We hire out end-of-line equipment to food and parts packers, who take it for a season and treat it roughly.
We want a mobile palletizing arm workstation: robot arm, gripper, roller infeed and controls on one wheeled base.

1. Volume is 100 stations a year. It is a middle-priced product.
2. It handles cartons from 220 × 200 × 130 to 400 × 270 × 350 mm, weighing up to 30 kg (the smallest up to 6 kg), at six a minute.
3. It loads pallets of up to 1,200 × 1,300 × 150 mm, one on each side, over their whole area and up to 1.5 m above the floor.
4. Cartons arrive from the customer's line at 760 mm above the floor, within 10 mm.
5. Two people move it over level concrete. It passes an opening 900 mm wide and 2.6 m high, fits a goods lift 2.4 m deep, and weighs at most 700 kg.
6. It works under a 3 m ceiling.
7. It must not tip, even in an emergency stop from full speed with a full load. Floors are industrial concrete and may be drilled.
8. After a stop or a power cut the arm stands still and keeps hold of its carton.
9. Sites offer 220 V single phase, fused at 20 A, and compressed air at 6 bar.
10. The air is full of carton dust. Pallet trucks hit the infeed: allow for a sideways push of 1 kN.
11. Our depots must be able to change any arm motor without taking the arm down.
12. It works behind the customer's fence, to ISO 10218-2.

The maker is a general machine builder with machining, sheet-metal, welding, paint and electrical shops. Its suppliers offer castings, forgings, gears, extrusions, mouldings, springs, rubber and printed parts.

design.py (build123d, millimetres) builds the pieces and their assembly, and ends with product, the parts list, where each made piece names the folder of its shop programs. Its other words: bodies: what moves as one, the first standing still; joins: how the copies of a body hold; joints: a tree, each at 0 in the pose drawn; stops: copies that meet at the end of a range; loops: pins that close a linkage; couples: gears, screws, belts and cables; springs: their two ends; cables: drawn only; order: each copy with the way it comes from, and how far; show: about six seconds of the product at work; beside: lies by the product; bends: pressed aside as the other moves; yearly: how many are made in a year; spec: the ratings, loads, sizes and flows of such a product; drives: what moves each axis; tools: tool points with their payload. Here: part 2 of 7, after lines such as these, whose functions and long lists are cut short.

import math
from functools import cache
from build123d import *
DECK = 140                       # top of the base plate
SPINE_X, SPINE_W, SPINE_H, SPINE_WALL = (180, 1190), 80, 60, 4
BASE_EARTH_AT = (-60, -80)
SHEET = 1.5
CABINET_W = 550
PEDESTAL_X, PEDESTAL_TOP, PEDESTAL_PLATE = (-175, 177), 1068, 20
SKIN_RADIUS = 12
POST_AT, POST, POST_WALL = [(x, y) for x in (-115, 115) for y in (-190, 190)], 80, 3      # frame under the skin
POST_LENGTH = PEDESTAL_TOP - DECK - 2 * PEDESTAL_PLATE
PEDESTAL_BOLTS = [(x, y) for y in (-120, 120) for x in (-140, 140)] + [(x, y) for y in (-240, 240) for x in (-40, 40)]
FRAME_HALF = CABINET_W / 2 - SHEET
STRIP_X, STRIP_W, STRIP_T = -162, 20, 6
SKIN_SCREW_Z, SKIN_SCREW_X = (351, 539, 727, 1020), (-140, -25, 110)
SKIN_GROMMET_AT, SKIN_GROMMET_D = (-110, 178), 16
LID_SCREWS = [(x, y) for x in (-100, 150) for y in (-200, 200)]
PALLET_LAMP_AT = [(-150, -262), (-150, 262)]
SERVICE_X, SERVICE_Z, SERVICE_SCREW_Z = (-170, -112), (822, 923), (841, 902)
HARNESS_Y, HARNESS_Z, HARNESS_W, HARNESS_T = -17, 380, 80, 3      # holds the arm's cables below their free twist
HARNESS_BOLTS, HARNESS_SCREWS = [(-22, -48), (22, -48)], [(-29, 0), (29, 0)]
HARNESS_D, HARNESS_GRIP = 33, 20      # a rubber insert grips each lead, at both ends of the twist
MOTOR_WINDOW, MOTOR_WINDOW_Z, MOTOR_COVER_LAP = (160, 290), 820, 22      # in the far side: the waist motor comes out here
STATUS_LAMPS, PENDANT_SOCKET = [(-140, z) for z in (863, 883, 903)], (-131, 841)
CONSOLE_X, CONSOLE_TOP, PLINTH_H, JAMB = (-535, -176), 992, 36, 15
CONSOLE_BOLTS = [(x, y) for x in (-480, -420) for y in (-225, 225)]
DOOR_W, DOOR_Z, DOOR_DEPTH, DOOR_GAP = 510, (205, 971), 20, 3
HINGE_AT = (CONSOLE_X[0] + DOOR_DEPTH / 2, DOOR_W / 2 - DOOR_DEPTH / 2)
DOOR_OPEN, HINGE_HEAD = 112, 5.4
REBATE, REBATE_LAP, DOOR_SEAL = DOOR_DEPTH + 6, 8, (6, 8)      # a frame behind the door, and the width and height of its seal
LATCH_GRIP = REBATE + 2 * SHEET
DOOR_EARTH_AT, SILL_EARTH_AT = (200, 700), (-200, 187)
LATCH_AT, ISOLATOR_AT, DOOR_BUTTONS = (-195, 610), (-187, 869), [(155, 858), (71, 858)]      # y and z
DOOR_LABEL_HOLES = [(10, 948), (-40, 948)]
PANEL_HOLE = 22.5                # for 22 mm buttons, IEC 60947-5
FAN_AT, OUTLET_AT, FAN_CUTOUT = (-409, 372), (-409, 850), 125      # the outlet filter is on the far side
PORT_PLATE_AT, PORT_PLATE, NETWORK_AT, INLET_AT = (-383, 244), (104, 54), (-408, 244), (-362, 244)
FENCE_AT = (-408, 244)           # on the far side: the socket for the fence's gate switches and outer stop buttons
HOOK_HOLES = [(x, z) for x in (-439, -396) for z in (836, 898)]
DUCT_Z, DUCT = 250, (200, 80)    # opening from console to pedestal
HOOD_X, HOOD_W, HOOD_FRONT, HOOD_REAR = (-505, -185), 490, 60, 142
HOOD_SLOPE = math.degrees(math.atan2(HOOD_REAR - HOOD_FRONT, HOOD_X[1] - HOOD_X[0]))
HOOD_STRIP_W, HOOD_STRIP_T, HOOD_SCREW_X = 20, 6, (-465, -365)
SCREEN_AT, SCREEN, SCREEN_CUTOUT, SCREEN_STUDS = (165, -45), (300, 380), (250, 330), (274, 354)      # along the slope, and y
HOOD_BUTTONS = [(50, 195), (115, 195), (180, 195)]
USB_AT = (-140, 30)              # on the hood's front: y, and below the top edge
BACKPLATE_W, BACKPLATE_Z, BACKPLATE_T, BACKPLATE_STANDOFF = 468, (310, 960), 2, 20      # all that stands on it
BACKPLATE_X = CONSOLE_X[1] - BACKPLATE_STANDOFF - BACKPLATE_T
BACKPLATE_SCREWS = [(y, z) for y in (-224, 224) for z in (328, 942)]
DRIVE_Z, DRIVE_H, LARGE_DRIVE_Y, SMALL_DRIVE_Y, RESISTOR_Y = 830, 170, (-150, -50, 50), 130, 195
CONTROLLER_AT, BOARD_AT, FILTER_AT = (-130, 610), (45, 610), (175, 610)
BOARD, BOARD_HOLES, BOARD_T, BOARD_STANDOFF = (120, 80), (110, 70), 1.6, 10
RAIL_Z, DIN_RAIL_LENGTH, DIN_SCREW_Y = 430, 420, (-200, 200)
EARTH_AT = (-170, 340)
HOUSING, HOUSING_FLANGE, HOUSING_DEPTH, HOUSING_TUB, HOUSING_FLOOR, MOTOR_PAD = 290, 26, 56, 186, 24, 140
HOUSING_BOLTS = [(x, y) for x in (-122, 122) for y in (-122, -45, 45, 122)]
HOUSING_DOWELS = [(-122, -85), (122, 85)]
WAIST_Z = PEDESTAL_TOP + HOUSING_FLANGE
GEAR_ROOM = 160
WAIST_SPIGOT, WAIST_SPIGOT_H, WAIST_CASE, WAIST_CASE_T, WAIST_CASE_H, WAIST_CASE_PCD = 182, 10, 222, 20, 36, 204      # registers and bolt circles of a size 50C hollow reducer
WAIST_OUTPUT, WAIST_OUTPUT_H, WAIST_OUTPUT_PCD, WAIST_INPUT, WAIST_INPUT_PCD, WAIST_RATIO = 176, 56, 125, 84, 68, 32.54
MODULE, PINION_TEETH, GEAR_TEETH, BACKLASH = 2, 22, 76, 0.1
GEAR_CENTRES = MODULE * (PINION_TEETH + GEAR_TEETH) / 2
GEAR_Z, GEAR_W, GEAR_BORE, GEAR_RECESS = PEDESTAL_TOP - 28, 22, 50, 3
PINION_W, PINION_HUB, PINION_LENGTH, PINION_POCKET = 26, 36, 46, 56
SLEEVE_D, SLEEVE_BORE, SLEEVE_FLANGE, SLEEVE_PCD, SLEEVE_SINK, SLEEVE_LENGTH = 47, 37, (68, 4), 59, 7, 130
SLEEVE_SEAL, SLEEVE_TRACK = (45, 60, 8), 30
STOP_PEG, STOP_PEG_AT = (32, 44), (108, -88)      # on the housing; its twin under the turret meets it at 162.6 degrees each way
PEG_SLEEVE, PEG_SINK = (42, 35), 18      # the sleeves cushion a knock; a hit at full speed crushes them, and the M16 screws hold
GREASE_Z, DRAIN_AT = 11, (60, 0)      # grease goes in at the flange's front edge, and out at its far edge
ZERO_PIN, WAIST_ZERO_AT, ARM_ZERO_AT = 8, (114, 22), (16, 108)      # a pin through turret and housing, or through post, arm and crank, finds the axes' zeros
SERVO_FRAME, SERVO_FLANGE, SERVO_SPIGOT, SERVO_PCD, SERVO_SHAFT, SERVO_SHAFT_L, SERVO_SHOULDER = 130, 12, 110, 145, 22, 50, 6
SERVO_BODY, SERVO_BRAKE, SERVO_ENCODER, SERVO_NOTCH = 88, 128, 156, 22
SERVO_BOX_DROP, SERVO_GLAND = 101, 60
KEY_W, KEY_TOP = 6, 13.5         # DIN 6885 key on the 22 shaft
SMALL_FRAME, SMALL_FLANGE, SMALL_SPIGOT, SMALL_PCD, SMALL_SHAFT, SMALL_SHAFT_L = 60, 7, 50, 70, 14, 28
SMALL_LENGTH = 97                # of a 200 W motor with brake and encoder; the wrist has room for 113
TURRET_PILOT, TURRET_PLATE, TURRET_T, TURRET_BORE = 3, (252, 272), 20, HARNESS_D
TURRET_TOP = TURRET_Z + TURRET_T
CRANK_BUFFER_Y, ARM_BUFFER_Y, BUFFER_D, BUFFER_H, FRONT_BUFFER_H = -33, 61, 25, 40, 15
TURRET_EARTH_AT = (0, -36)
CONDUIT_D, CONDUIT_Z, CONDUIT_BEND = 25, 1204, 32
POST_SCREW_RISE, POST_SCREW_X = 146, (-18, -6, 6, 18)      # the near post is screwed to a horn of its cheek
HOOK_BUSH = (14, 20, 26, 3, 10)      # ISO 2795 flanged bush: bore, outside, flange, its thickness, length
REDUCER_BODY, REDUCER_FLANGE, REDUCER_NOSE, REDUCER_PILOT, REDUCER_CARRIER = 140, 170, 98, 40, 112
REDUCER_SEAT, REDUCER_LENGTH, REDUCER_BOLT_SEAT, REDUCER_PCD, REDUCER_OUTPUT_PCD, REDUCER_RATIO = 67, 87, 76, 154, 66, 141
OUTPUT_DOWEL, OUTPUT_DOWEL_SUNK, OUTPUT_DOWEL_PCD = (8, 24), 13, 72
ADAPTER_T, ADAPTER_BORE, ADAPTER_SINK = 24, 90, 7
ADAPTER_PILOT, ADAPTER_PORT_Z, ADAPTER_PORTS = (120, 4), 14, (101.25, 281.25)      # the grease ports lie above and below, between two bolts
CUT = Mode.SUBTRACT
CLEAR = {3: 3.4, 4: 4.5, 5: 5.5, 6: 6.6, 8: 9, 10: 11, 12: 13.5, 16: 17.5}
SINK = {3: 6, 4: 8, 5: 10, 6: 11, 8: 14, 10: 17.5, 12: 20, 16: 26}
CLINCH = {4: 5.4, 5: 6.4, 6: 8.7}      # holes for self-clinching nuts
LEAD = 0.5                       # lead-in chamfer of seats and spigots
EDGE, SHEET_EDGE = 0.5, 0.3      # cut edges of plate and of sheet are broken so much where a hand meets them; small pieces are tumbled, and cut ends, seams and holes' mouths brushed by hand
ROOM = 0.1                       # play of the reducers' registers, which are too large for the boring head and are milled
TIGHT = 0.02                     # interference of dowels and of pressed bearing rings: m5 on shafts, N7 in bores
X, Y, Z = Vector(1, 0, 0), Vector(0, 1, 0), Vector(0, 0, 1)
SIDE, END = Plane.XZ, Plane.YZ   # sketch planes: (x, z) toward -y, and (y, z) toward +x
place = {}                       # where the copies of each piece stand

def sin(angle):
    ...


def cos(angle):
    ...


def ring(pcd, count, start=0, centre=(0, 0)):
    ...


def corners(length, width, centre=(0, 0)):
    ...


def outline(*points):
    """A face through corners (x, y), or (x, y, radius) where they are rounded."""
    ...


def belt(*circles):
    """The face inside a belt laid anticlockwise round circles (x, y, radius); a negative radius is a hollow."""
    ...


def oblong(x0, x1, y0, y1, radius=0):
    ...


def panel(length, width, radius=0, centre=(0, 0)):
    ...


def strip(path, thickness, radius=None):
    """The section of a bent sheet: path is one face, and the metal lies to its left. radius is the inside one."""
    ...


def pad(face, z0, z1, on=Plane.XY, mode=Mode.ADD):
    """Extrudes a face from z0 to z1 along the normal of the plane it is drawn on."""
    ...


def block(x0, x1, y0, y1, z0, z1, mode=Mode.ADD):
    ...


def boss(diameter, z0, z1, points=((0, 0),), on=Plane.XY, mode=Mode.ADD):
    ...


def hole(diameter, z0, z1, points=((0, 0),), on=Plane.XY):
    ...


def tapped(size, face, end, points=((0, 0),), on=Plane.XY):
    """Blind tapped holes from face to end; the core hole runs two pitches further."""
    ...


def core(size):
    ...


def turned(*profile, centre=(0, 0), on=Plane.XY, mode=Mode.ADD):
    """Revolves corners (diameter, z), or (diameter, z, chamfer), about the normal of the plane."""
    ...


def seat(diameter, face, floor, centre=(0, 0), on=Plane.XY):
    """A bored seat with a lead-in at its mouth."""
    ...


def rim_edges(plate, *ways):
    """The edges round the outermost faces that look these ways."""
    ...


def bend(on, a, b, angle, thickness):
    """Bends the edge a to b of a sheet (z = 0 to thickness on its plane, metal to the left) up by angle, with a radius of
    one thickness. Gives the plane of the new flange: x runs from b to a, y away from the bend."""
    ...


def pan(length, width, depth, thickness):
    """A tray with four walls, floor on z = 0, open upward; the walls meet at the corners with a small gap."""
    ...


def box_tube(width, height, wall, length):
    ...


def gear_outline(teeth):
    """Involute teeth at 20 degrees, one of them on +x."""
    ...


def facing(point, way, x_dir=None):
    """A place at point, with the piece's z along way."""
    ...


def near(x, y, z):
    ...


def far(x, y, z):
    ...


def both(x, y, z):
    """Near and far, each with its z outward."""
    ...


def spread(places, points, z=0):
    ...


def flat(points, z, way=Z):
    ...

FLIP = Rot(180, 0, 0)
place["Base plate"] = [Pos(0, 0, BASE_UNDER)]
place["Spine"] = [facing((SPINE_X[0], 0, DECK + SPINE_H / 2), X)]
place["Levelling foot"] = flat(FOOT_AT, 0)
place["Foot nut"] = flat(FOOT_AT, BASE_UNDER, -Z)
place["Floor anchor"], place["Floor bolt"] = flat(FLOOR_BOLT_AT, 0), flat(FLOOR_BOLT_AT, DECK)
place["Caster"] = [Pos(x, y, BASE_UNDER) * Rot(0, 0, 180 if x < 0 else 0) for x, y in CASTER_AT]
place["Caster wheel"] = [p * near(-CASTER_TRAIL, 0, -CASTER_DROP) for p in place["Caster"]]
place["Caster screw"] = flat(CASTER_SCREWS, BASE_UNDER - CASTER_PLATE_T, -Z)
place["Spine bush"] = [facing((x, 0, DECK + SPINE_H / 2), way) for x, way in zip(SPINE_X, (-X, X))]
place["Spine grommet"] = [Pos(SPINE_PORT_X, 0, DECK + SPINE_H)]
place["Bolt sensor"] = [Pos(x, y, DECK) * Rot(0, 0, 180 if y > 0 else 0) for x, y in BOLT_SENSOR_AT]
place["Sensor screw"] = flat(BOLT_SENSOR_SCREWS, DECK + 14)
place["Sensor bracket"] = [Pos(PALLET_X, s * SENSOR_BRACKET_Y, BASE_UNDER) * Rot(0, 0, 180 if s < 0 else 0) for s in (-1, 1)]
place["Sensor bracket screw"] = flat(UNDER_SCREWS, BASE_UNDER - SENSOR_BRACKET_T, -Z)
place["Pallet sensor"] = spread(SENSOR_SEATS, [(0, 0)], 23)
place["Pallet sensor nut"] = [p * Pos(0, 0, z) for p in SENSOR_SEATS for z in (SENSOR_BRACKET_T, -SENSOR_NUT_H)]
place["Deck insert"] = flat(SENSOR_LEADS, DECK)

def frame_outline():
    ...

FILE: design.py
def make_pedestal_post():
    with BuildPart() as post:
        add(box_tube(POST, POST, POST_WALL, POST_LENGTH))
        hole(6, 0, POST / 2, [(0, 60)], SIDE)      # vent for welding
    return post.part


def tub_outline(room=0):
    """The waist housing below its flange: gear tub and motor pad."""
    r, half = HOUSING_TUB / 2 + room, MOTOR_PAD / 2 + room
    blend, end = 20, GEAR_CENTRES + half - 16
    return belt((0, 0, r), (half + blend, 72, -blend), (half - 16, end, 16), (16 - half, end, 16), (-half - blend, 72, -blend))


def make_pedestal_head():
    with BuildPart() as plate:
        pad(frame_outline(), 0, PEDESTAL_PLATE)
        pad(tub_outline(3), 0, PEDESTAL_PLATE, mode=CUT)
        hole(12, 0, PEDESTAL_PLATE, HOUSING_BOLTS + PALLET_LAMP_AT)
        hole(10 - TIGHT, 0, PEDESTAL_PLATE, HOUSING_DOWELS)
        tapped(5, PEDESTAL_PLATE, PEDESTAL_PLATE - 13, LID_SCREWS)
    return plate.part


def make_skin_strip():
    with BuildPart() as bar:
        pad(oblong(-STRIP_W / 2, STRIP_W / 2, 0, POST_LENGTH), 0, STRIP_T)
        hole(5, 0, STRIP_T, [(0, z - DECK - PEDESTAL_PLATE) for z in SKIN_SCREW_Z + SERVICE_SCREW_Z])
    return bar.part


SKIN_SCREWS = [(STRIP_X, z) for z in SKIN_SCREW_Z] + [(x, DECK + PEDESTAL_PLATE / 2) for x in SKIN_SCREW_X]
SERVICE_SCREWS = [(STRIP_X, z) for z in SERVICE_SCREW_Z]
MOTOR_COVER_SCREWS = corners(*[side + MOTOR_COVER_LAP + 2 for side in MOTOR_WINDOW])


def above(points, z):
    return [(u, v - z) for u, v in points]


def service_holes(z0, z1, floor):
    hole(CLEAR[5], z0, z1, above(SERVICE_SCREWS, floor), SIDE)
    hole(8.2, z0, z1, above(STATUS_LAMPS, floor), SIDE)
    hole(16.2, z0, z1, above([PENDANT_SOCKET], floor), SIDE)


def skin_as_bent():
    half = CABINET_W / 2
    with BuildPart() as skin:
        pad(strip([(PEDESTAL_X[0], -half), (PEDESTAL_X[1], -half), (PEDESTAL_X[1], half), (PEDESTAL_X[0], half)], SHEET, SKIN_RADIUS), 0, PEDESTAL_TOP - DECK)
        hole(CLEAR[5], -half, half, above(SKIN_SCREWS, DECK), SIDE)
        hole(SKIN_GROMMET_D, -half, half, above([SKIN_GROMMET_AT], DECK), SIDE)
        service_holes(0, half, DECK)
        pad(panel(*MOTOR_WINDOW, 15, (0, MOTOR_WINDOW_Z - DECK)), -half, 0, SIDE, CUT)
        hole(CLINCH[5], -half, 0, above(MOTOR_COVER_SCREWS, DECK - MOTOR_WINDOW_Z), SIDE)
        pad(panel(SPINE_W + 4, 2 * SPINE_H + 4, 6), 0, PEDESTAL_X[1], END, CUT)
    return skin.part


def make_pedestal_skin():
    """Its two free edges are broken; lid and deck cover the others."""
    with BuildPart() as skin:
        add(skin_as_bent())
        chamfer(rim_edges(skin, -X).filter_by(Axis.Z), SHEET_EDGE)
    return skin.part


def motor_cover_outline():
    return panel(*[side + 2 * MOTOR_COVER_LAP for side in MOTOR_WINDOW], 8)


def make_motor_cover():
    with BuildPart() as cover:
        pad(motor_cover_outline(), 0, SHEET)
        chamfer(rim_edges(cover, Z), SHEET_EDGE)
        hole(CLEAR[5], 0, SHEET, MOTOR_COVER_SCREWS)
    return cover.part


LID_REAR = PEDESTAL_X[0] + 2 * SHEET


def lid_outline():
    half, front = CABINET_W / 2, PEDESTAL_X[1]
    return outline((LID_REAR, -half), (front, -half, SKIN_RADIUS + SHEET), (front, half, SKIN_RADIUS + SHEET), (LID_REAR, half))


def make_pedestal_lid():
    half, under = CABINET_W / 2, Plane((0, 0, SHEET), X, -Z)
    with BuildPart() as lid:
        pad(lid_outline(), 0, SHEET)
        chamfer(rim_edges(lid, Z).sort_by(Axis.X)[1:], SHEET_EDGE)
        apron = bend(under, (LID_REAR, half - 2), (LID_REAR, 2 - half), 90, SHEET)
        pad(oblong(0, CABINET_W - 4, 0, PEDESTAL_TOP - CONSOLE_TOP), 0, SHEET, apron)
        pad(panel(HOUSING + 4, HOUSING + 4, 12), 0, SHEET, mode=CUT)
        hole(CLEAR[5], 0, SHEET, LID_SCREWS)
        hole(12.5, 0, SHEET, PALLET_LAMP_AT)
    return lid.part


def make_harness_bracket():
    high = HARNESS_Z - DECK
    with BuildPart() as bracket:
        pad(strip([(-48, 0), (0, 0), (0, high + HARNESS_GRIP / 2)], HARNESS_T), -HARNESS_W / 2, HARNESS_W / 2, END)
        hole(CLEAR[8], 0, HARNESS_T, above(HARNESS_BOLTS, HARNESS_Y))
        hole(CLINCH[5], 0, HARNESS_T, above(HARNESS_SCREWS, -high), SIDE)
    return bracket.part


def make_harness_clamp():
    with BuildPart() as saddle:
        pad(outline((-37, 0), (37, 0), (37, 3), (21, 3), (21, 38, 21), (-21, 38, 21), (-21, 3), (-37, 3)), -10, 10, SIDE)
        hole(HARNESS_D, -10, 10, [(0, -HARNESS_Y)], SIDE)
        block(-8, 8, -10, 10, 0, 5, CUT)
        hole(CLEAR[5], 0, 3, HARNESS_SCREWS)
    return saddle.part


def make_service_plate():
    with BuildPart() as plate:
        pad(oblong(*SERVICE_X, 0, SERVICE_Z[1] - SERVICE_Z[0], 4), 0, SHEET, SIDE)
        service_holes(0, SHEET, SERVICE_Z[0])
    return plate.part


@cache
def make_panel_device(thread, depth, bezel, height, face=0):
    """A lamp, button or socket that goes through a panel from outside: a barrel with its contacts, a bezel, and a raised or sunk face."""
    with BuildPart() as device:
        turned((0, -depth), (thread - 2, -depth), (thread - 2, -12), (thread, -12), (thread, 0), (bezel, 0), (bezel, height, height / 4), (0, height))
        if face:
            boss(0.72 * bezel, height, height + face, mode=Mode.ADD if face > 0 else CUT)
    return device.part


def make_pallet_lamp():
    with BuildPart() as lamp:
        turned((0, -20), (12, -20, LEAD), (12, 0), (22, 0), (22, 12), (20, 12), (20, 130, 2), (0, 130))
    return lamp.part


place["Pedestal foot"] = [Pos(0, 0, DECK)]
place["Pedestal post"] = flat(POST_AT, DECK + PEDESTAL_PLATE)
place["Pedestal head"] = [Pos(0, 0, PEDESTAL_TOP - PEDESTAL_PLATE)]
place["Skin strip"] = both(STRIP_X, FRAME_HALF - STRIP_T, DECK + PEDESTAL_PLATE)
place["Pedestal bolt"] = flat(PEDESTAL_BOLTS, DECK + PEDESTAL_PLATE)
place["Pedestal skin"] = [Pos(0, 0, DECK)]
place["Skin screw"] = [both(x, CABINET_W / 2, z)[k] for k in (0, 1) for x, z in SKIN_SCREWS]
place["Skin grommet"] = both(SKIN_GROMMET_AT[0], CABINET_W / 2, SKIN_GROMMET_AT[1])
place["Harness bracket"] = [Pos(0, HARNESS_Y, DECK)]
place["Harness bolt"] = flat(HARNESS_BOLTS, DECK + HARNESS_T)
place["Harness clamp"] = [far(0, HARNESS_Y, HARNESS_Z)]
place["Harness insert"] = [Pos(0, 0, z) for z in (HARNESS_Z + HARNESS_GRIP / 2, TURRET_TOP)]
place["Harness screw"] = spread(place["Harness clamp"], HARNESS_SCREWS, 3)
place["Harness nut"] = [p * FLIP for p in spread(place["Harness clamp"], HARNESS_SCREWS, -HARNESS_T)]
place["Motor cover"] = [far(0, CABINET_W / 2, MOTOR_WINDOW_Z)]
place["Cover screw"] = spread(place["Motor cover"], MOTOR_COVER_SCREWS, SHEET)
place["Cover nut"] = [p * FLIP for p in spread(place["Motor cover"], MOTOR_COVER_SCREWS, -SHEET)]
place["Pedestal lid"] = [Pos(0, 0, PEDESTAL_TOP)]
place["Lid screw"] = flat(LID_SCREWS, PEDESTAL_TOP + SHEET)
place["Pallet lamp"] = flat(PALLET_LAMP_AT, PEDESTAL_TOP + SHEET)
place["Service plate"] = [Pos(0, -CABINET_W / 2, SERVICE_Z[0])]
place["Service screw"] = [near(x, -CABINET_W / 2 - SHEET, z) for x, z in SERVICE_SCREWS]
place["Status lamp"] = [near(x, -CABINET_W / 2 - SHEET, z) for x, z in STATUS_LAMPS]
place["Lamp nut"] = [far(x, -FRAME_HALF, z) for x, z in STATUS_LAMPS]
place["Pendant socket"] = [near(PENDANT_SOCKET[0], -CABINET_W / 2 - SHEET, PENDANT_SOCKET[1])]
place["Socket nut"] = [far(PENDANT_SOCKET[0], -FRAME_HALF, PENDANT_SOCKET[1])]


# ================================================================ console
SHELL_Z = DECK + PLINTH_H
CONSOLE_DEPTH, CONSOLE_MID = CONSOLE_X[1] - CONSOLE_X[0], sum(CONSOLE_X) / 2
HOOD_STRIP_Y = HOOD_W / 2 - SHEET - HOOD_STRIP_W / 2
HOOD_SCREWS = [(x, y) for x in HOOD_SCREW_X for y in (-HOOD_STRIP_Y, HOOD_STRIP_Y)]
DOOR_MID = sum(DOOR_Z) / 2


def make_plinth():
    with BuildPart() as plinth:
        pan(CONSOLE_DEPTH, CABINET_W, PLINTH_H, SHEET)
        hole(CLEAR[8], 0, SHEET, [(x - CONSOLE_MID, y) for x, y in CONSOLE_BOLTS])
    return plinth.part


def shell_as_bent():
    (front, back), half = CONSOLE_X, CABINET_W / 2
    with BuildPart() as shell:
        pad(strip([(front, JAMB - half), (front, -half), (back, -half), (back, half), (front, half), (front, half - JAMB)], SHEET), 0, CONSOLE_TOP - SHEET - SHELL_Z)
        pad(panel(FAN_CUTOUT, FAN_CUTOUT, 2, *above([FAN_AT], SHELL_Z)), 0, half, SIDE, CUT)
        pad(panel(FAN_CUTOUT, FAN_CUTOUT, 2, *above([OUTLET_AT], SHELL_Z)), -half, 0, SIDE, CUT)
        hole(5, 0, half, above(HOOK_HOLES, SHELL_Z), SIDE)
        hole(PANEL_HOLE, 0, half, above([NETWORK_AT], SHELL_Z), SIDE)
        hole(32.5, 0, half, above([INLET_AT], SHELL_Z), SIDE)
        hole(16.2, -half, 0, above([FENCE_AT], SHELL_Z), SIDE)
        pad(panel(*DUCT, 20, (0, DUCT_Z - SHELL_Z)), back - SHEET, back, END, CUT)
        hole(8.7, back - SHEET, back, above(BACKPLATE_SCREWS, SHELL_Z), END)
    return shell.part


def make_console_shell():
    """The jambs' edges are broken; the others are welded to plinth and roof."""
    with BuildPart() as shell:
        add(shell_as_bent())
        chamfer(shell.edges().filter_by(Axis.Z).filter_by(lambda edge: math.isclose(abs(edge.center().Y), CABINET_W / 2 - JAMB)), SHEET_EDGE)
    return shell.part


def door_rail(height, side):
    """Sill or lintel: its face laps behind the jambs, its shelf carries a hinge."""
    half = CABINET_W / 2 - 2 * SHEET
    with BuildPart() as rail:
        pad(strip([(REBATE, 0), (SHEET, 0), (SHEET, -height)], SHEET), -half, half, SIDE)
        hole(CLINCH[6], -SHEET, 0, [(DOOR_DEPTH / 2, side * HINGE_AT[1])])
    return rail.part


def make_sill():
    return door_rail(DOOR_Z[0] - DOOR_GAP - SHELL_Z + 10, 1)


def make_lintel():
    return door_rail(CONSOLE_TOP - SHEET - DOOR_Z[1] - DOOR_GAP, -1)


def make_door_frame():
    """Closes the gaps round the door from behind."""
    height = DOOR_Z[1] - DOOR_Z[0]
    with BuildPart() as frame:
        pad(panel(2 * FRAME_HALF, height + 4 * DOOR_GAP, 2), 0, SHEET)
        pad(panel(DOOR_W - 2 * REBATE_LAP, height - 2 * REBATE_LAP, 2), 0, SHEET, mode=CUT)
    return frame.part


def make_door_seal():
    """The door's rim presses it in by a quarter. Its sides lie a little outward, so that the rim by the hinge swings clear."""
    (width, high), inside = DOOR_SEAL, (DOOR_W - 2 * SHEET - 2, DOOR_Z[1] - DOOR_Z[0] - SHEET - DOOR_SEAL[0])
    with BuildPart() as seal:
        pad(panel(*[side + 2 * width for side in inside], 3), -high, 0)
        pad(panel(*inside, 1), -high, 0, mode=CUT)
    return seal.part


def make_door_strike():
    """On the frame's back; the latch's cam goes behind it."""
    with BuildPart() as strike:
        pad(strip([(0, 38), (0, 0), (25, 0)], SHEET), -30, 30)
    return strike.part


def roof_outline():
    return panel(CONSOLE_DEPTH, CABINET_W, 2 * SHEET)


def make_console_roof():
    with BuildPart() as roof:
        pad(roof_outline(), 0, SHEET)
        chamfer(rim_edges(roof, Z), SHEET_EDGE)
        pad(panel(280, 430, 15, (sum(HOOD_X) / 2 - CONSOLE_MID, 0)), 0, SHEET, mode=CUT)
        hole(CLEAR[5], 0, SHEET, [(x - CONSOLE_MID, y) for x, y in HOOD_SCREWS])
    return roof.part


def make_hood():
    """Built on its sloping top: x runs up the slope from the front edge, and the outer face is z = 0."""
    slope = (HOOD_X[1] - HOOD_X[0]) / cos(HOOD_SLOPE)
    setback = lambda angle: 2 * SHEET * math.tan(math.radians(angle / 2))
    x0, x1, half = setback(90 - HOOD_SLOPE), slope - setback(90 + HOOD_SLOPE), HOOD_W / 2 - 2 * SHEET
    top, lap = Plane((0, 0, 0), X, -Z), SHEET - 0.2
    with BuildPart() as hood:
        pad(oblong(x0, x1, -half, half), 0, SHEET, top)
        for a, b, angle, height in (((x0, half), (x0, -half), 90 - HOOD_SLOPE, HOOD_FRONT), ((x1, -half), (x1, half), 90 + HOOD_SLOPE, HOOD_REAR)):
            drop = height - setback(angle)
            pad(outline((0, 0), (2 * half, 0), (2 * half + lap, lap), (2 * half + lap, drop), (-lap, drop), (-lap, lap)), 0, SHEET, bend(top, a, b, angle, SHEET))
        down, level = Vector(-sin(HOOD_SLOPE), 0, -cos(HOOD_SLOPE)), Vector(cos(HOOD_SLOPE), 0, -sin(HOOD_SLOPE))
        front, rear = level * (SHEET + 0.2), X * slope - level * (SHEET + 0.2)
        wall = [(x0, -2 * SHEET), (x1, -2 * SHEET)] + [(p.X, p.Z) for p in (rear + down * 6, rear + down * HOOD_REAR, front + down * HOOD_FRONT, front + down * 5)]
        for side in (-1, 1):
            bend(top, *[(x0, side * half), (x1, side * half)][::-side], 90, SHEET)
            pad(outline(*wall), side * HOOD_W / 2, side * (HOOD_W / 2 - SHEET), SIDE)
        pad(panel(*SCREEN_CUTOUT, 4, SCREEN_AT), -SHEET, 0, mode=CUT)
        hole(CLEAR[4], -SHEET, 0, corners(*SCREEN_STUDS, SCREEN_AT))
        hole(PANEL_HOLE, -SHEET, 0, HOOD_BUTTONS)
        hole(PANEL_HOLE, -1, SHEET + 1, on=Plane(down * USB_AT[1] + Y * USB_AT[0], Y, level))
    return hood.part


def make_hood_strip():
    with BuildPart() as bar:
        pad(oblong(HOOD_X[0] + 10, HOOD_X[1] - 10, -HOOD_STRIP_W / 2, HOOD_STRIP_W / 2), 0, HOOD_STRIP_T)
        hole(5, 0, HOOD_STRIP_T, [(x, 0) for x in HOOD_SCREW_X])
    return bar.part


def make_touch_screen():
    with BuildPart() as screen:
        pad(panel(*SCREEN, 6), 0, 4)
        pad(panel(SCREEN[0] - 40, SCREEN[1] - 40, 2), 3.5, 4, mode=CUT)
        pad(panel(SCREEN_CUTOUT[0] - 2, SCREEN_CUTOUT[1] - 2, 4), -35, 0)
        boss(4, -10, 0, corners(*SCREEN_STUDS))
    return screen.part


def make_stop_button():
    with BuildPart() as button:
        add(make_panel_device(22, 40, 30, 12))
        turned((0, 12), (18, 12), (18, 22), (40, 26), (40, 33, 3), (0, 35))
    return button.part


def make_door():
    """x is the product's y, y is up, and the outer face is z = 0."""
    height = DOOR_Z[1] - DOOR_Z[0]
    with BuildPart() as door:
        pan(DOOR_W, height, DOOR_DEPTH, SHEET)
        hole(PANEL_HOLE, 0, SHEET, above(DOOR_BUTTONS + [ISOLATOR_AT, LATCH_AT], DOOR_MID))
        hole(4, 0, SHEET, above(DOOR_LABEL_HOLES, DOOR_MID))
        hole(8.3, -height / 2, height / 2, [(HINGE_AT[1], DOOR_DEPTH / 2)], SIDE)
    return door.part


def make_isolator():
    with BuildPart() as switch:
        add(make_panel_device(22, 60, 30, 4))
        pad(panel(68, 68, 5), 0, 8)
        turned((0, 8), (60, 8), (56, 24, 2), (0, 24))
        pad(panel(14, 56, 4), 24, 38)
    return switch.part


def make_key_switch():
    with BuildPart() as switch:
        add(make_panel_device(22, 40, 30, 12))
        pad(panel(8, 28, 3), 12, 32)
    return switch.part


def make_latch_body():
    with BuildPart() as body:
        pad(oblong(-16, 16, -116, 29, 6), 0, 4)
        boss(22, -16, 0)
        hole(10.2, -16, 4)
    return body.part


def make_latch_handle():
    """Swing handle and spindle."""
    with BuildPart() as handle:
        pad(oblong(-11, 11, -105, 20, 5), 4, 10)
        boss(10, -LATCH_GRIP, 4)
        pad(panel(7, 7), -LATCH_GRIP - 3, -LATCH_GRIP)
        tapped(5, -LATCH_GRIP - 3, 7 - LATCH_GRIP)
    return handle.part


def make_latch_cam():
    """On the spindle's square; its flanks are ramps that draw the door shut."""
    with BuildPart() as cam:
        pad(belt((0, 0, 10), (48, 0, 8)), 0, 3)
        pad(panel(7, 7), 0, 3, mode=CUT)
        for side in (-1, 1):
            pad(outline((side * 2, 3), (side * 9.5, 0), (side * 9.5, 3)), 30, 60, END, CUT)
    return cam.part


def louvre():
    """The 150 grille of filter fan and outlet filter, with the collar that clips into the cut-out."""
    pad(panel(150, 150, 4), 0, 9)
    pad(panel(FAN_CUTOUT - 0.4, FAN_CUTOUT - 0.4, 2), -14, 0)
    for side in (-1, 1):
        edge = side * (FAN_CUTOUT / 2 - 0.2)
        pad(outline((edge, -SHEET), (edge + side * 0.7, -SHEET), (edge, -7)), -15, 15, SIDE)
    pad(panel(FAN_CUTOUT - 5, FAN_CUTOUT - 5), -14, 2, mode=CUT)
    for k in range(-6, 7):
        pad(outline((k * 10.5 - 6, 9), (k * 10.5 + 1, 9), (k * 10.5 + 6, 2), (k * 10.5 - 1, 2)), -69, 69, END, CUT)


def make_outlet_filter():
    with BuildPart() as grille:
        louvre()
    return grille.part


def make_filter_fan():
    with BuildPart() as fan:
        louvre()
        pad(panel(122, 122, 4), -52, -14)
        hole(114, -52, -14)
        boss(44, -50, -16)
        for angle in range(0, 360, 72):
            pad(oblong(20, 58, -6, 6), -34, -31, Plane.XY.rotated((0, 0, angle)))
    return fan.part


def make_port_plate():
    with BuildPart() as plate:
        pad(panel(*PORT_PLATE, 3), 0, SHEET)
        hole(PANEL_HOLE, 0, SHEET, [(NETWORK_AT[0] - PORT_PLATE_AT[0], 0)])
        hole(32.5, 0, SHEET, [(INLET_AT[0] - PORT_PLATE_AT[0], 0)])
    return plate.part


def on_door(point, depth=0):
    return facing((CONSOLE_X[0] + depth, *point), -X, -Y)


HOOD_PLACE = Pos(HOOD_X[0], 0, CONSOLE_TOP + HOOD_FRONT) * Rot(0, -HOOD_SLOPE, 0)
place["Plinth"] = [Pos(CONSOLE_MID, 0, DECK)]
place["Console shell"] = [Pos(0, 0, SHELL_Z)]
place["Sill"] = [Pos(CONSOLE_X[0], 0, DOOR_Z[0] - DOOR_GAP)]
place["Lintel"] = [Pos(CONSOLE_X[0], 0, DOOR_Z[1] + DOOR_GAP) * FLIP]
place["Hinge nut"] = [place["Sill"][0] * Pos(DOOR_DEPTH / 2, HINGE_AT[1], -SHEET) * FLIP, place["Lintel"][0] * Pos(DOOR_DEPTH / 2, -HINGE_AT[1], -SHEET) * FLIP]
place["Door frame"] = place["Door seal"] = [facing((CONSOLE_X[0] + REBATE, 0, DOOR_MID), X)]
place["Door strike"] = [Pos(CONSOLE_X[0] + REBATE + SHEET, -FRAME_HALF, LATCH_AT[1])]
place["Console roof"] = [Pos(CONSOLE_MID, 0, CONSOLE_TOP - SHEET)]
place["Console bolt"] = flat(CONSOLE_BOLTS, DECK + SHEET)
place["Hood"] = [HOOD_PLACE]
place["Hood strip"] = flat([(0, -HOOD_STRIP_Y), (0, HOOD_STRIP_Y)], CONSOLE_TOP)
place["Hood screw"] = flat(HOOD_SCREWS, CONSOLE_TOP - SHEET, -Z)
place["Touch screen"] = spread([HOOD_PLACE], [SCREEN_AT])
place["Screen nut"] = [p * FLIP for p in spread([HOOD_PLACE], corners(*SCREEN_STUDS, SCREEN_AT), -SHEET)]
place["Reset button"], place["Start button"], place["Stop button"] = [[p] for p in spread([HOOD_PLACE], HOOD_BUTTONS)]
place["Hood nut"] = [p * FLIP for p in spread([HOOD_PLACE], HOOD_BUTTONS, -SHEET)]
place["USB socket"] = [facing((HOOD_X[0], USB_AT[0], CONSOLE_TOP + HOOD_FRONT - USB_AT[1]), -X)]
place["USB nut"] = [place["USB socket"][0] * Pos(0, 0, -SHEET) * FLIP]
place["Door"] = [facing((CONSOLE_X[0], 0, DOOR_MID), X)]
place["Hinge screw"] = [Pos(*HINGE_AT, DOOR_Z[0] - DOOR_GAP + HINGE_HEAD), Pos(*HINGE_AT, DOOR_Z[1] + DOOR_GAP - HINGE_HEAD) * FLIP]
place["Hinge washer"] = [Pos(*HINGE_AT, DOOR_Z[0] - DOOR_GAP)]
place["Power lamp"], place["Key switch"] = [[on_door(p)] for p in DOOR_BUTTONS]
place["Isolator"], place["Latch body"], place["Latch handle"] = [[on_door(p)] for p in (ISOLATOR_AT, LATCH_AT, LATCH_AT)]
place["Latch cam"] = [on_door(LATCH_AT, LATCH_GRIP + 3)]
place["Cam screw"] = [on_door(LATCH_AT, LATCH_GRIP + 3) * FLIP]
place["Door nut"] = [on_door(p, SHEET) * FLIP for p in DOOR_BUTTONS + [ISOLATOR_AT, LATCH_AT]]
place["Duct trim"] = [facing((CONSOLE_X[1], 0, DUCT_Z), X)]
place["Filter fan"] = [near(FAN_AT[0], -CABINET_W / 2, FAN_AT[1])]
place["Outlet filter"] = [far(OUTLET_AT[0], CABINET_W / 2, OUTLET_AT[1])]
place["Port plate"] = [near(PORT_PLATE_AT[0], -CABINET_W / 2, PORT_PLATE_AT[1])]
place["Network socket"], place["Mains inlet"] = [[near(x, -CABINET_W / 2 - SHEET, z)] for x, z in (NETWORK_AT, INLET_AT)]
place["Network nut"], place["Inlet nut"] = [[far(x, -FRAME_HALF, z)] for x, z in (NETWORK_AT, INLET_AT)]
place["Fence socket"], place["Fence nut"] = [far(FENCE_AT[0], CABINET_W / 2, FENCE_AT[1])], [near(FENCE_AT[0], FRAME_HALF, FENCE_AT[1])]


# ================================================================ electrics on the backplate
# Each unit stands on z = 0 with y up, and has a screw tab above and below.
TAB_T, TAB_REACH = 3, 8
UNITS = {"Large drive": ([(y, DRIVE_Z) for y in LARGE_DRIVE_Y], DRIVE_H), "Small drive": ([(SMALL_DRIVE_Y, DRIVE_Z)], DRIVE_H), "Brake resistor": ([(RESISTOR_Y, DRIVE_Z)], DRIVE_H),
         "Controller": ([CONTROLLER_AT], 120), "Line filter": ([FILTER_AT], 100)}
UNIT_SCREWS = [(y, z + s * (height / 2 + TAB_REACH)) for points, height in UNITS.values() for y, z in points for s in (-1, 1)]
RAIL_SCREWS = [(y, RAIL_Z) for y in DIN_SCREW_Y] + [EARTH_AT]
MODULES = {"Terminal block": (-160, 56, 50, 45), "Breaker": (-108, 36, 84, 70), "Contactor": (-62, 45, 80, 88), "Safety relay": (-12, 45, 100, 112),
           "Power supply": (48, 63, 125, 114), "Speed controller": (125, 68, 110, 105)}      # y, width, height, depth


def make_backplate():
    """x is the product's y, y is up."""
    with BuildPart() as plate:
        pad(oblong(-BACKPLATE_W / 2, BACKPLATE_W / 2, 0, BACKPLATE_Z[1] - BACKPLATE_Z[0], 5), 0, BACKPLATE_T)
        hole(CLEAR[6], 0, BACKPLATE_T, above(BACKPLATE_SCREWS, BACKPLATE_Z[0]))
        hole(CLINCH[4], 0, BACKPLATE_T, above(UNIT_SCREWS + RAIL_SCREWS, BACKPLATE_Z[0]))
        hole(4.2, 0, BACKPLATE_T, above(corners(*BOARD_HOLES, BOARD_AT), BACKPLATE_Z[0]))
    return plate.part


def tabs(width, height):
    pad(panel(width, height + 4 * TAB_REACH, 3), 0, TAB_T)
    hole(CLEAR[4], 0, TAB_T, [(0, s * (height / 2 + TAB_REACH)) for s in (-1, 1)])


@cache
def make_servo_drive(width, depth):
    """Heat sink on one side; mains, motor and DC link plugs, bus sockets, encoder battery and display on the front."""
    with BuildPart() as drive:
        tabs(width, DRIVE_H)
        pad(panel(width, DRIVE_H, 2), TAB_T, depth)
        for z in range(15, depth - 40, 12):
            block(width / 4, width / 2, -DRIVE_H / 2, DRIVE_H / 2, z, z + 8, CUT)
        for y0, y1, x0, x1, high in ((-80, -40, -20, -4, 14), (-30, 20, -20, -4, 14), (24, 55, -20, -4, 14), (-70, -45, 4, 18, 10), (10, 45, 4, 18, 10), (58, 75, -18, 18, 2)):
            block(x0, x1, y0, y1, depth, depth + high)
    return drive.part

@cache
def make_finned_unit(width, height, depth):
    with BuildPart() as unit:
        tabs(width, height)
        pad(panel(width, height, 2), TAB_T, depth)
        for x in range(6, width - 8, 10):
            block(x - width / 2, x - width / 2 + 5, 22 - height / 2, height / 2 - 22, depth - 6, depth, CUT)
    return unit.part


def make_line_filter():
    with BuildPart() as unit:
        tabs(56, 100)
        pad(panel(56, 100, 4), TAB_T, 45)
        for side in (-1, 1):
            pad(panel(36, 14, 1, (0, side * 40)), 45, 57)
    return unit.part


def make_din_rail():
    """IEC 60715, 35 x 7.5."""
    with BuildPart() as rail:
        pad(strip([(-17.5, 6.5), (-13.5, 6.5), (-13.5, 0), (13.5, 0), (13.5, 6.5), (17.5, 6.5)], 1, 0.8), -DIN_RAIL_LENGTH / 2, DIN_RAIL_LENGTH / 2, END)
        hole(CLEAR[4], 0, 1, [(y, 0) for y in DIN_SCREW_Y])
    return rail.part


@cache
def make_rail_module(name):
    """Switchgear with a foot that grips the rail's lips, terminal shoulders and a raised front."""
    _, width, height, depth = MODULES[name]
    with BuildPart() as module:
        pad(outline((-height / 2, 3), (height / 2, 3), (height / 2, depth - 18), (22, depth - 18), (22, depth), (-22, depth), (-22, depth - 18), (-height / 2, depth - 18)), -width / 2, width / 2, END)
        block(-width / 2, width / 2, -17.5, 17.5, 6.5, 7.5, CUT)
        block(-width / 2, width / 2, -16.8, 16.8, 3, 6.5, CUT)
    return module.part


def make_output_board():
    with BuildPart() as board:
        pad(panel(*BOARD), 0, BOARD_T)
        hole(3.2, 0, BOARD_T, corners(*BOARD_HOLES))
    return board.part


def make_earth_lug():
    with BuildPart() as lug:
        pad(belt((0, 0, 5), (0, -14, 3)), 0, 1)
        pad(panel(6, 10, 0, (0, -12)), 1, 6)
        hole(4.3, 0, 1)
    return lug.part


def on_backplate(point, height=0):
    return facing((BACKPLATE_X - height, *point), -X, -Y)


place["Backplate"] = [facing((BACKPLATE_X, 0, BACKPLATE_Z[0]), X)]
place["Backplate standoff"] = [facing((CONSOLE_X[1], y, z), -X) for y, z in BACKPLATE_SCREWS]
place["Backplate screw"] = [on_backplate(p) for p in BACKPLATE_SCREWS]
place.update({name: [on_backplate(p) for p in points] for name, (points, _) in UNITS.items()})
place["Unit screw"] = [on_backplate(p, TAB_T) for p in UNIT_SCREWS]
place["DIN rail"] = [on_backplate((0, RAIL_Z))]
place["Rail screw"] = [on_backplate(p, 1) for p in RAIL_SCREWS]
place["Backplate nut"] = [on_backplate(p, -BACKPLATE_T) * FLIP for p in UNIT_SCREWS + RAIL_SCREWS]
EARTH_POINTS = [Pos(*BASE_EARTH_AT, DECK), Pos(*TURRET_EARTH_AT, TURRET_TOP)]
place["Earth stud"] = [facing((CONSOLE_X[0] + SHEET, *DOOR_EARTH_AT), X), facing((CONSOLE_X[0] + 2 * SHEET, *SILL_EARTH_AT), X)]
place["Earth lug"] = [on_backplate(EARTH_AT), *spread(place["Earth stud"], [(0, 0)], 1), *EARTH_POINTS]
place["Earth nut"] = spread(place["Earth stud"], [(0, 0)], 2)
place["Earth screw"] = spread(EARTH_POINTS, [(0, 0)], 1)
place.update({name: [on_backplate((sizes[0], RAIL_Z))] for name, sizes in MODULES.items()})
place["Board standoff"] = [on_backplate(p, -BACKPLATE_T) for p in corners(*BOARD_HOLES, BOARD_AT)]
place["Output board"] = [on_backplate(BOARD_AT, BOARD_STANDOFF - BACKPLATE_T)]
place["Board screw"] = [on_backplate(p, BOARD_STANDOFF - BACKPLATE_T + BOARD_T) for p in corners(*BOARD_HOLES, BOARD_AT)]


# ================================================================ servos: the flange face is z = 0, and the shaft points to -z
def servo_section(frame, notch):
    h, n = frame / 2, frame / 2 - notch
    quarter = [(h, n, notch / 6), (n, n, notch / 3), (n, h, notch / 6)]
    return outline(*[(x * cos(a) - y * sin(a), x * sin(a) + y * cos(a), r) for a in range(0, 360, 90) for x, y, r in quarter])


def make_servo_stator():
    with BuildPart() as stator:
        pad(outline(*[(a * SERVO_FRAME / 2, b * SERVO_FRAME / 2, 22) for a, b in ((-1, -1), (1, -1), (1, 1), (-1, 1))]), 0, SERVO_FLANGE)
        turned((0, -5), (SERVO_SPIGOT - 0.03, -5, LEAD), (SERVO_SPIGOT - 0.03, 0), (0, 0))
        pad(servo_section(SERVO_FRAME - 4, SERVO_NOTCH), SERVO_FLANGE, SERVO_BODY)
        hole(CLEAR[8], 0, SERVO_FLANGE, ring(SERVO_PCD, 4, 45))
        turned((0, -5), (28.1, -5), (28.1, 16), (65, 16), (65, SERVO_BODY), (0, SERVO_BODY), mode=CUT)
    return stator.part


def make_servo_cover():
    """Brake housing, encoder cap and terminal box."""
    with BuildPart() as cover:
        pad(servo_section(SERVO_FRAME, SERVO_NOTCH), SERVO_BODY, SERVO_BRAKE)
        turned((0, SERVO_BRAKE), (82, SERVO_BRAKE), (78, SERVO_ENCODER, 4), (0, SERVO_ENCODER))
        pad(oblong(-28, 28, SERVO_GLAND - 22, SERVO_BODY + 4, 4), SERVO_FRAME / 2 - 2, SERVO_BOX_DROP, SIDE)
        hole(CONDUIT_D, SERVO_BOX_DROP - 8, SERVO_BOX_DROP, [(0, SERVO_GLAND)], SIDE)
        hole(20.1, SERVO_BODY, SERVO_ENCODER - 12)
    return cover.part


def make_servo_rotor():
    tip = -SERVO_SHOULDER - SERVO_SHAFT_L + 6
    with BuildPart() as rotor:
        turned((0, tip), (SERVO_SHAFT, tip, 1), (SERVO_SHAFT, -SERVO_SHOULDER), (28, -SERVO_SHOULDER), (28, 16), (64, 16), (64, SERVO_BODY), (20, SERVO_BODY), (20, SERVO_ENCODER - 13), (0, SERVO_ENCODER - 13))
        pad(belt((0, tip + 7, KEY_W / 2), (0, tip + 33, KEY_W / 2)), 8, KEY_TOP, END)
        tapped(6, tip, tip + 16)
    return rotor.part


def make_wrist_stator():
    with BuildPart() as stator:
        pad(panel(SMALL_FRAME, SMALL_FRAME, 5), 0, SMALL_FLANGE)
        turned((0, -3), (SMALL_SPIGOT - 0.03, -3, LEAD), (SMALL_SPIGOT - 0.03, 0), (0, 0))
        pad(servo_section(SMALL_FRAME, 11), SMALL_FLANGE, SMALL_LENGTH - 20)
        pad(servo_section(SMALL_FRAME - 4, 10), SMALL_LENGTH - 20, SMALL_LENGTH)
        block(SMALL_FRAME / 2 - 2, SMALL_FRAME / 2 + 12, -12, 12, SMALL_LENGTH - 42, SMALL_LENGTH - 22)
        hole(CLEAR[5], 0, SMALL_FLANGE, ring(SMALL_PCD, 4, 45))
        turned((0, -3), (SMALL_SHAFT + 0.1, -3), (SMALL_SHAFT + 0.1, 10), (31, 10), (31, 55), (0, 55), mode=CUT)
    return stator.part


def make_wrist_rotor():
    with BuildPart() as rotor:
        turned((0, -SMALL_SHAFT_L), (SMALL_SHAFT, -SMALL_SHAFT_L, LEAD), (SMALL_SHAFT, 10), (30, 10), (30, 55), (0, 55))
        pad(belt((0, -24, 2.5), (0, -13, 2.5)), 5, 9, END)
        tapped(5, -SMALL_SHAFT_L, 12 - SMALL_SHAFT_L)
    return rotor.part


# ================================================================ waist drive
WAIST_CASE_BOLTS, WAIST_OUTPUT_BOLTS = ring(WAIST_CASE_PCD, 8, 22.5), ring(WAIST_OUTPUT_PCD, 9, 10)
WAIST_MOTOR_BOLTS = ring(SERVO_PCD, 4, 45, (0, GEAR_CENTRES))
WAIST_MOTOR_Z = PEDESTAL_TOP - HOUSING_DEPTH
SLEEVE_SCREWS = ring(SLEEVE_PCD, 3)
SLEEVE_SEAT = WAIST_OUTPUT_H - SLEEVE_SINK


def make_waist_housing():
    """The flange's underside is z = 0; the tub below it holds the gears and their grease."""
    floor, motor = HOUSING_FLOOR - HOUSING_DEPTH, [(0, GEAR_CENTRES)]
    with BuildPart() as housing:
        pad(panel(HOUSING, HOUSING, 10), 0, HOUSING_FLANGE)
        pad(tub_outline(), -HOUSING_DEPTH, 0)
        hole(GEAR_ROOM, floor, HOUSING_FLANGE)
        hole(WAIST_SPIGOT + ROOM, HOUSING_FLANGE - WAIST_SPIGOT_H - 0.5, HOUSING_FLANGE)
        hole(WAIST_SPIGOT + 6, HOUSING_FLANGE - 2, HOUSING_FLANGE)      # O-ring recess
        hole(SLEEVE_SEAL[0] + 7, -HOUSING_DEPTH, floor)
        seat(SLEEVE_SEAL[1], floor, floor - SLEEVE_SEAL[2])      # the grease presses the seal onto its shoulder
        hole(SERVO_SPIGOT + 6, -HOUSING_DEPTH, 2 - HOUSING_DEPTH, motor)      # O-ring recess
        hole(SERVO_SPIGOT, -HOUSING_DEPTH, 6 - HOUSING_DEPTH, motor)
        hole(8, -HOUSING_DEPTH, 12 - HOUSING_DEPTH, [DRAIN_AT])
        hole(core(8), -HOUSING_DEPTH, floor, [DRAIN_AT])
        for port in [Plane((0, 0, GREASE_Z), z_dir=way) for way in (X, Y)]:
            hole(8, HOUSING / 2 - 12, HOUSING / 2, on=port)
            hole(core(8), 0, HOUSING / 2, on=port)
        hole(PINION_POCKET, -HOUSING_DEPTH, 7, motor)
        tapped(8, -HOUSING_DEPTH, 16 - HOUSING_DEPTH, WAIST_MOTOR_BOLTS)
        tapped(10, HOUSING_FLANGE, HOUSING_FLANGE - 18, WAIST_CASE_BOLTS)
        hole(16, 0, HOUSING_FLANGE, [STOP_PEG_AT])
        hole(ZERO_PIN, 0, HOUSING_FLANGE, [WAIST_ZERO_AT])
        hole(CLEAR[12], 0, HOUSING_FLANGE, HOUSING_BOLTS)
        hole(SINK[12], HOUSING_FLANGE - 13, HOUSING_FLANGE, HOUSING_BOLTS)
        hole(10, 0, HOUSING_FLANGE, HOUSING_DOWELS)
    return housing.part


def make_pinion():
    with BuildPart() as pinion:
        turned((0, 0), (PINION_HUB, 0, LEAD), (PINION_HUB, PINION_LENGTH - PINION_W), (0, PINION_LENGTH - PINION_W))
        pad(gear_outline(PINION_TEETH), PINION_LENGTH - PINION_W, PINION_LENGTH)
        seat(SERVO_SHAFT, 0, PINION_LENGTH)
        block(0, KEY_TOP + 0.3, -KEY_W / 2, KEY_W / 2, 0, PINION_LENGTH, CUT)
    return pinion.part


def make_centre_gear():
    with BuildPart() as gear:
        pad(gear_outline(GEAR_TEETH), 0, GEAR_W)
        hole(GEAR_BORE, 0, GEAR_W)
        seat(WAIST_INPUT, GEAR_W, GEAR_W - GEAR_RECESS)
        hole(CLEAR[5], 0, GEAR_W, ring(WAIST_INPUT_PCD, 6))
        hole(SINK[5], 0, 6, ring(WAIST_INPUT_PCD, 6))
    return gear.part


def make_waist_case():
    with BuildPart() as case:
        turned((140.1, -WAIST_SPIGOT_H), (WAIST_SPIGOT - 0.03, -WAIST_SPIGOT_H, 1), (WAIST_SPIGOT - 0.03, 0), (WAIST_CASE, 0, 1), (WAIST_CASE, WAIST_CASE_T, 1), (WAIST_SPIGOT, WAIST_CASE_T),
               (WAIST_SPIGOT, WAIST_CASE_H, 1), (140.1, WAIST_CASE_H), (140.1, 24), (150.1, 24), (150.1, 10), (140.1, 10))
        hole(CLEAR[10], 0, WAIST_CASE_T, WAIST_CASE_BOLTS)
    return case.part


def make_waist_output():
    top = WAIST_OUTPUT_H
    with BuildPart() as output:
        turned((WAIST_INPUT + 0.1, -12), (140, -12), (140, 10), (150, 10), (150, 24), (140, 24), (140, WAIST_CASE_H + 1), (WAIST_OUTPUT - 0.03, WAIST_CASE_H + 1), (WAIST_OUTPUT - 0.03, top, LEAD),
               (SLEEVE_FLANGE[0] + 1, top), (SLEEVE_FLANGE[0] + 1, SLEEVE_SEAT), (SLEEVE_D + 6, SLEEVE_SEAT), (SLEEVE_D + 6, SLEEVE_SEAT - 2), (SLEEVE_D + 0.05, SLEEVE_SEAT - 2), (SLEEVE_D + 0.05, 18),
               (WAIST_INPUT + 6.1, 18), (WAIST_INPUT + 6.1, 8), (WAIST_INPUT + 0.1, 8))
        tapped(10, top, top - 22, WAIST_OUTPUT_BOLTS)
        tapped(4, SLEEVE_SEAT, SLEEVE_SEAT - 10, SLEEVE_SCREWS)
    return output.part


WAIST_INPUT_END = GEAR_Z + GEAR_W - GEAR_RECESS - WAIST_Z


def make_waist_input():
    with BuildPart() as shaft:
        turned((48, WAIST_INPUT_END), (WAIST_INPUT - 0.02, WAIST_INPUT_END, LEAD), (WAIST_INPUT - 0.02, 8), (WAIST_INPUT + 6, 8), (WAIST_INPUT + 6, 18), (48, 18))
        tapped(5, WAIST_INPUT_END, WAIST_INPUT_END + 12, ring(WAIST_INPUT_PCD, 6))
    return shaft.part


def sleeve_profile(stock=0):
    """The flange's underside is z = 0; the seal's track at the lower end is hardened and ground."""
    (flange, top), end, track = SLEEVE_FLANGE, -SLEEVE_LENGTH, SLEEVE_SEAL[0] + stock
    return (SLEEVE_BORE, end, 1), (track, end, 1.5), (track, end + SLEEVE_TRACK), (SLEEVE_D, end + SLEEVE_TRACK + 3), (SLEEVE_D, 0), (flange, 0), (flange, top), (SLEEVE_BORE, top, 1)


def make_cable_sleeve():
    with BuildPart() as tube:
        turned(*sleeve_profile())
        hole(CLEAR[4], 0, SLEEVE_FLANGE[1], SLEEVE_SCREWS)
    return tube.part


def make_stop_peg():
    (outside, high), floor = STOP_PEG, STOP_PEG[1] - PEG_SINK
    with BuildPart() as peg:
        turned((CLEAR[16], 0), (outside, 0), (outside, high, 1), (SINK[16], high), (SINK[16], floor), (CLEAR[16], floor))
    return peg.part


def end_washer(size, outside, thickness):
    """Holds a hub or pin by a screw in the shaft's end."""
    with BuildPart() as washer:
        turned((CLEAR[size], 0), (outside, 0), (outside, thickness, LEAD), (CLEAR[size], thickness))
    return washer.part


def make_pinion_washer():
    return end_washer(6, 30, 3)


def make_pin_washer():
    return end_washer(8, 30, 4)


def make_spring_washer():
    return end_washer(10, HOOK_BUSH[2], 2)


PINION_Z = WAIST_MOTOR_Z + SERVO_SHOULDER
WAIST_MOTOR = Pos(0, GEAR_CENTRES, WAIST_MOTOR_Z) * FLIP
place["Waist housing"] = [Pos(0, 0, PEDESTAL_TOP)]
place["Housing dowel"] = flat(HOUSING_DOWELS, PEDESTAL_TOP - 16)
place["Housing bolt"] = flat(HOUSING_BOLTS, WAIST_Z - 13)
place["Grease nipple"] = [facing((HOUSING / 2, 0, PEDESTAL_TOP + GREASE_Z), X)]
place["Tub plug"] = [facing((0, HOUSING / 2, PEDESTAL_TOP + GREASE_Z), Y), *flat([DRAIN_AT], WAIST_MOTOR_Z, -Z)]
place["Sleeve seal"] = [Pos(0, 0, WAIST_MOTOR_Z + HOUSING_FLOOR - SLEEVE_SEAL[2])]
place["Pinion"] = [Pos(0, GEAR_CENTRES, PINION_Z)]
place["Pinion washer"] = [Pos(0, GEAR_CENTRES, PINION_Z + PINION_LENGTH)]
place["Pinion screw"] = [Pos(0, GEAR_CENTRES, PINION_Z + PINION_LENGTH + 3)]
place["Centre gear"] = [Pos(0, 0, GEAR_Z)]
place["Gear screw"] = flat(ring(WAIST_INPUT_PCD, 6), GEAR_Z + 6, -Z)
place["Waist O ring"] = [Pos(0, 0, WAIST_Z - 1)]
place["Waist reducer case"] = place["Waist reducer output"] = place["Waist reducer input"] = [Pos(0, 0, WAIST_Z)]
place["Waist case bolt"] = flat(WAIST_CASE_BOLTS, WAIST_Z + WAIST_CASE_T)
place["Cable sleeve"] = [Pos(0, 0, WAIST_Z + SLEEVE_SEAT)]
place["Sleeve O ring"] = spread(place["Cable sleeve"], [(0, 0)], -1)
place["Sleeve screw"] = spread(place["Cable sleeve"], SLEEVE_SCREWS, SLEEVE_FLANGE[1])


# ================================================================ turret
REDUCER_BOLTS = [p for k, p in enumerate(ring(REDUCER_PCD, 16)) if k % 4 != 2]
OUTPUT_BOLTS, OUTPUT_PIN_HOLES = ring(REDUCER_OUTPUT_PCD, 8, 22.5), ring(OUTPUT_DOWEL_PCD, 4)
OUTPUT_DOWEL_AT = OUTPUT_PIN_HOLES[0]
POST_SCREWS = [(x, POST_SCREW_RISE) for x in POST_SCREW_X]
MOTOR_FACE = REDUCER_LENGTH + ADAPTER_T
GREASE_PORTS = [Plane(way * (REDUCER_FLANGE - 0.5) / 2 + Z * ADAPTER_PORT_Z, Z, way) for way in [Vector(cos(a), sin(a), 0) for a in ADAPTER_PORTS]]
TURRET_PEG_AT = tuple(-v for v in STOP_PEG_AT)
FRONT_BUFFER_Y = -ARM_BUFFER_Y, CRANK_BUFFER_Y, ARM_BUFFER_Y


def turret_outline():
    return panel(*TURRET_PLATE, 10)


def make_turret_plate():
    with BuildPart() as plate:
        pad(turret_outline(), 0, TURRET_T)
        chamfer(rim_edges(plate, Z, -Z), EDGE)
        seat(WAIST_OUTPUT + ROOM, 0, TURRET_PILOT)
        hole(TURRET_BORE, 0, TURRET_T)
        hole(CLEAR[10], 0, TURRET_T, WAIST_OUTPUT_BOLTS)
        hole(16, 0, TURRET_T, [TURRET_PEG_AT])
        hole(ZERO_PIN, 0, TURRET_T, [WAIST_ZERO_AT])
        tapped(4, TURRET_T, TURRET_T - 10, [TURRET_EARTH_AT])
    return plate.part
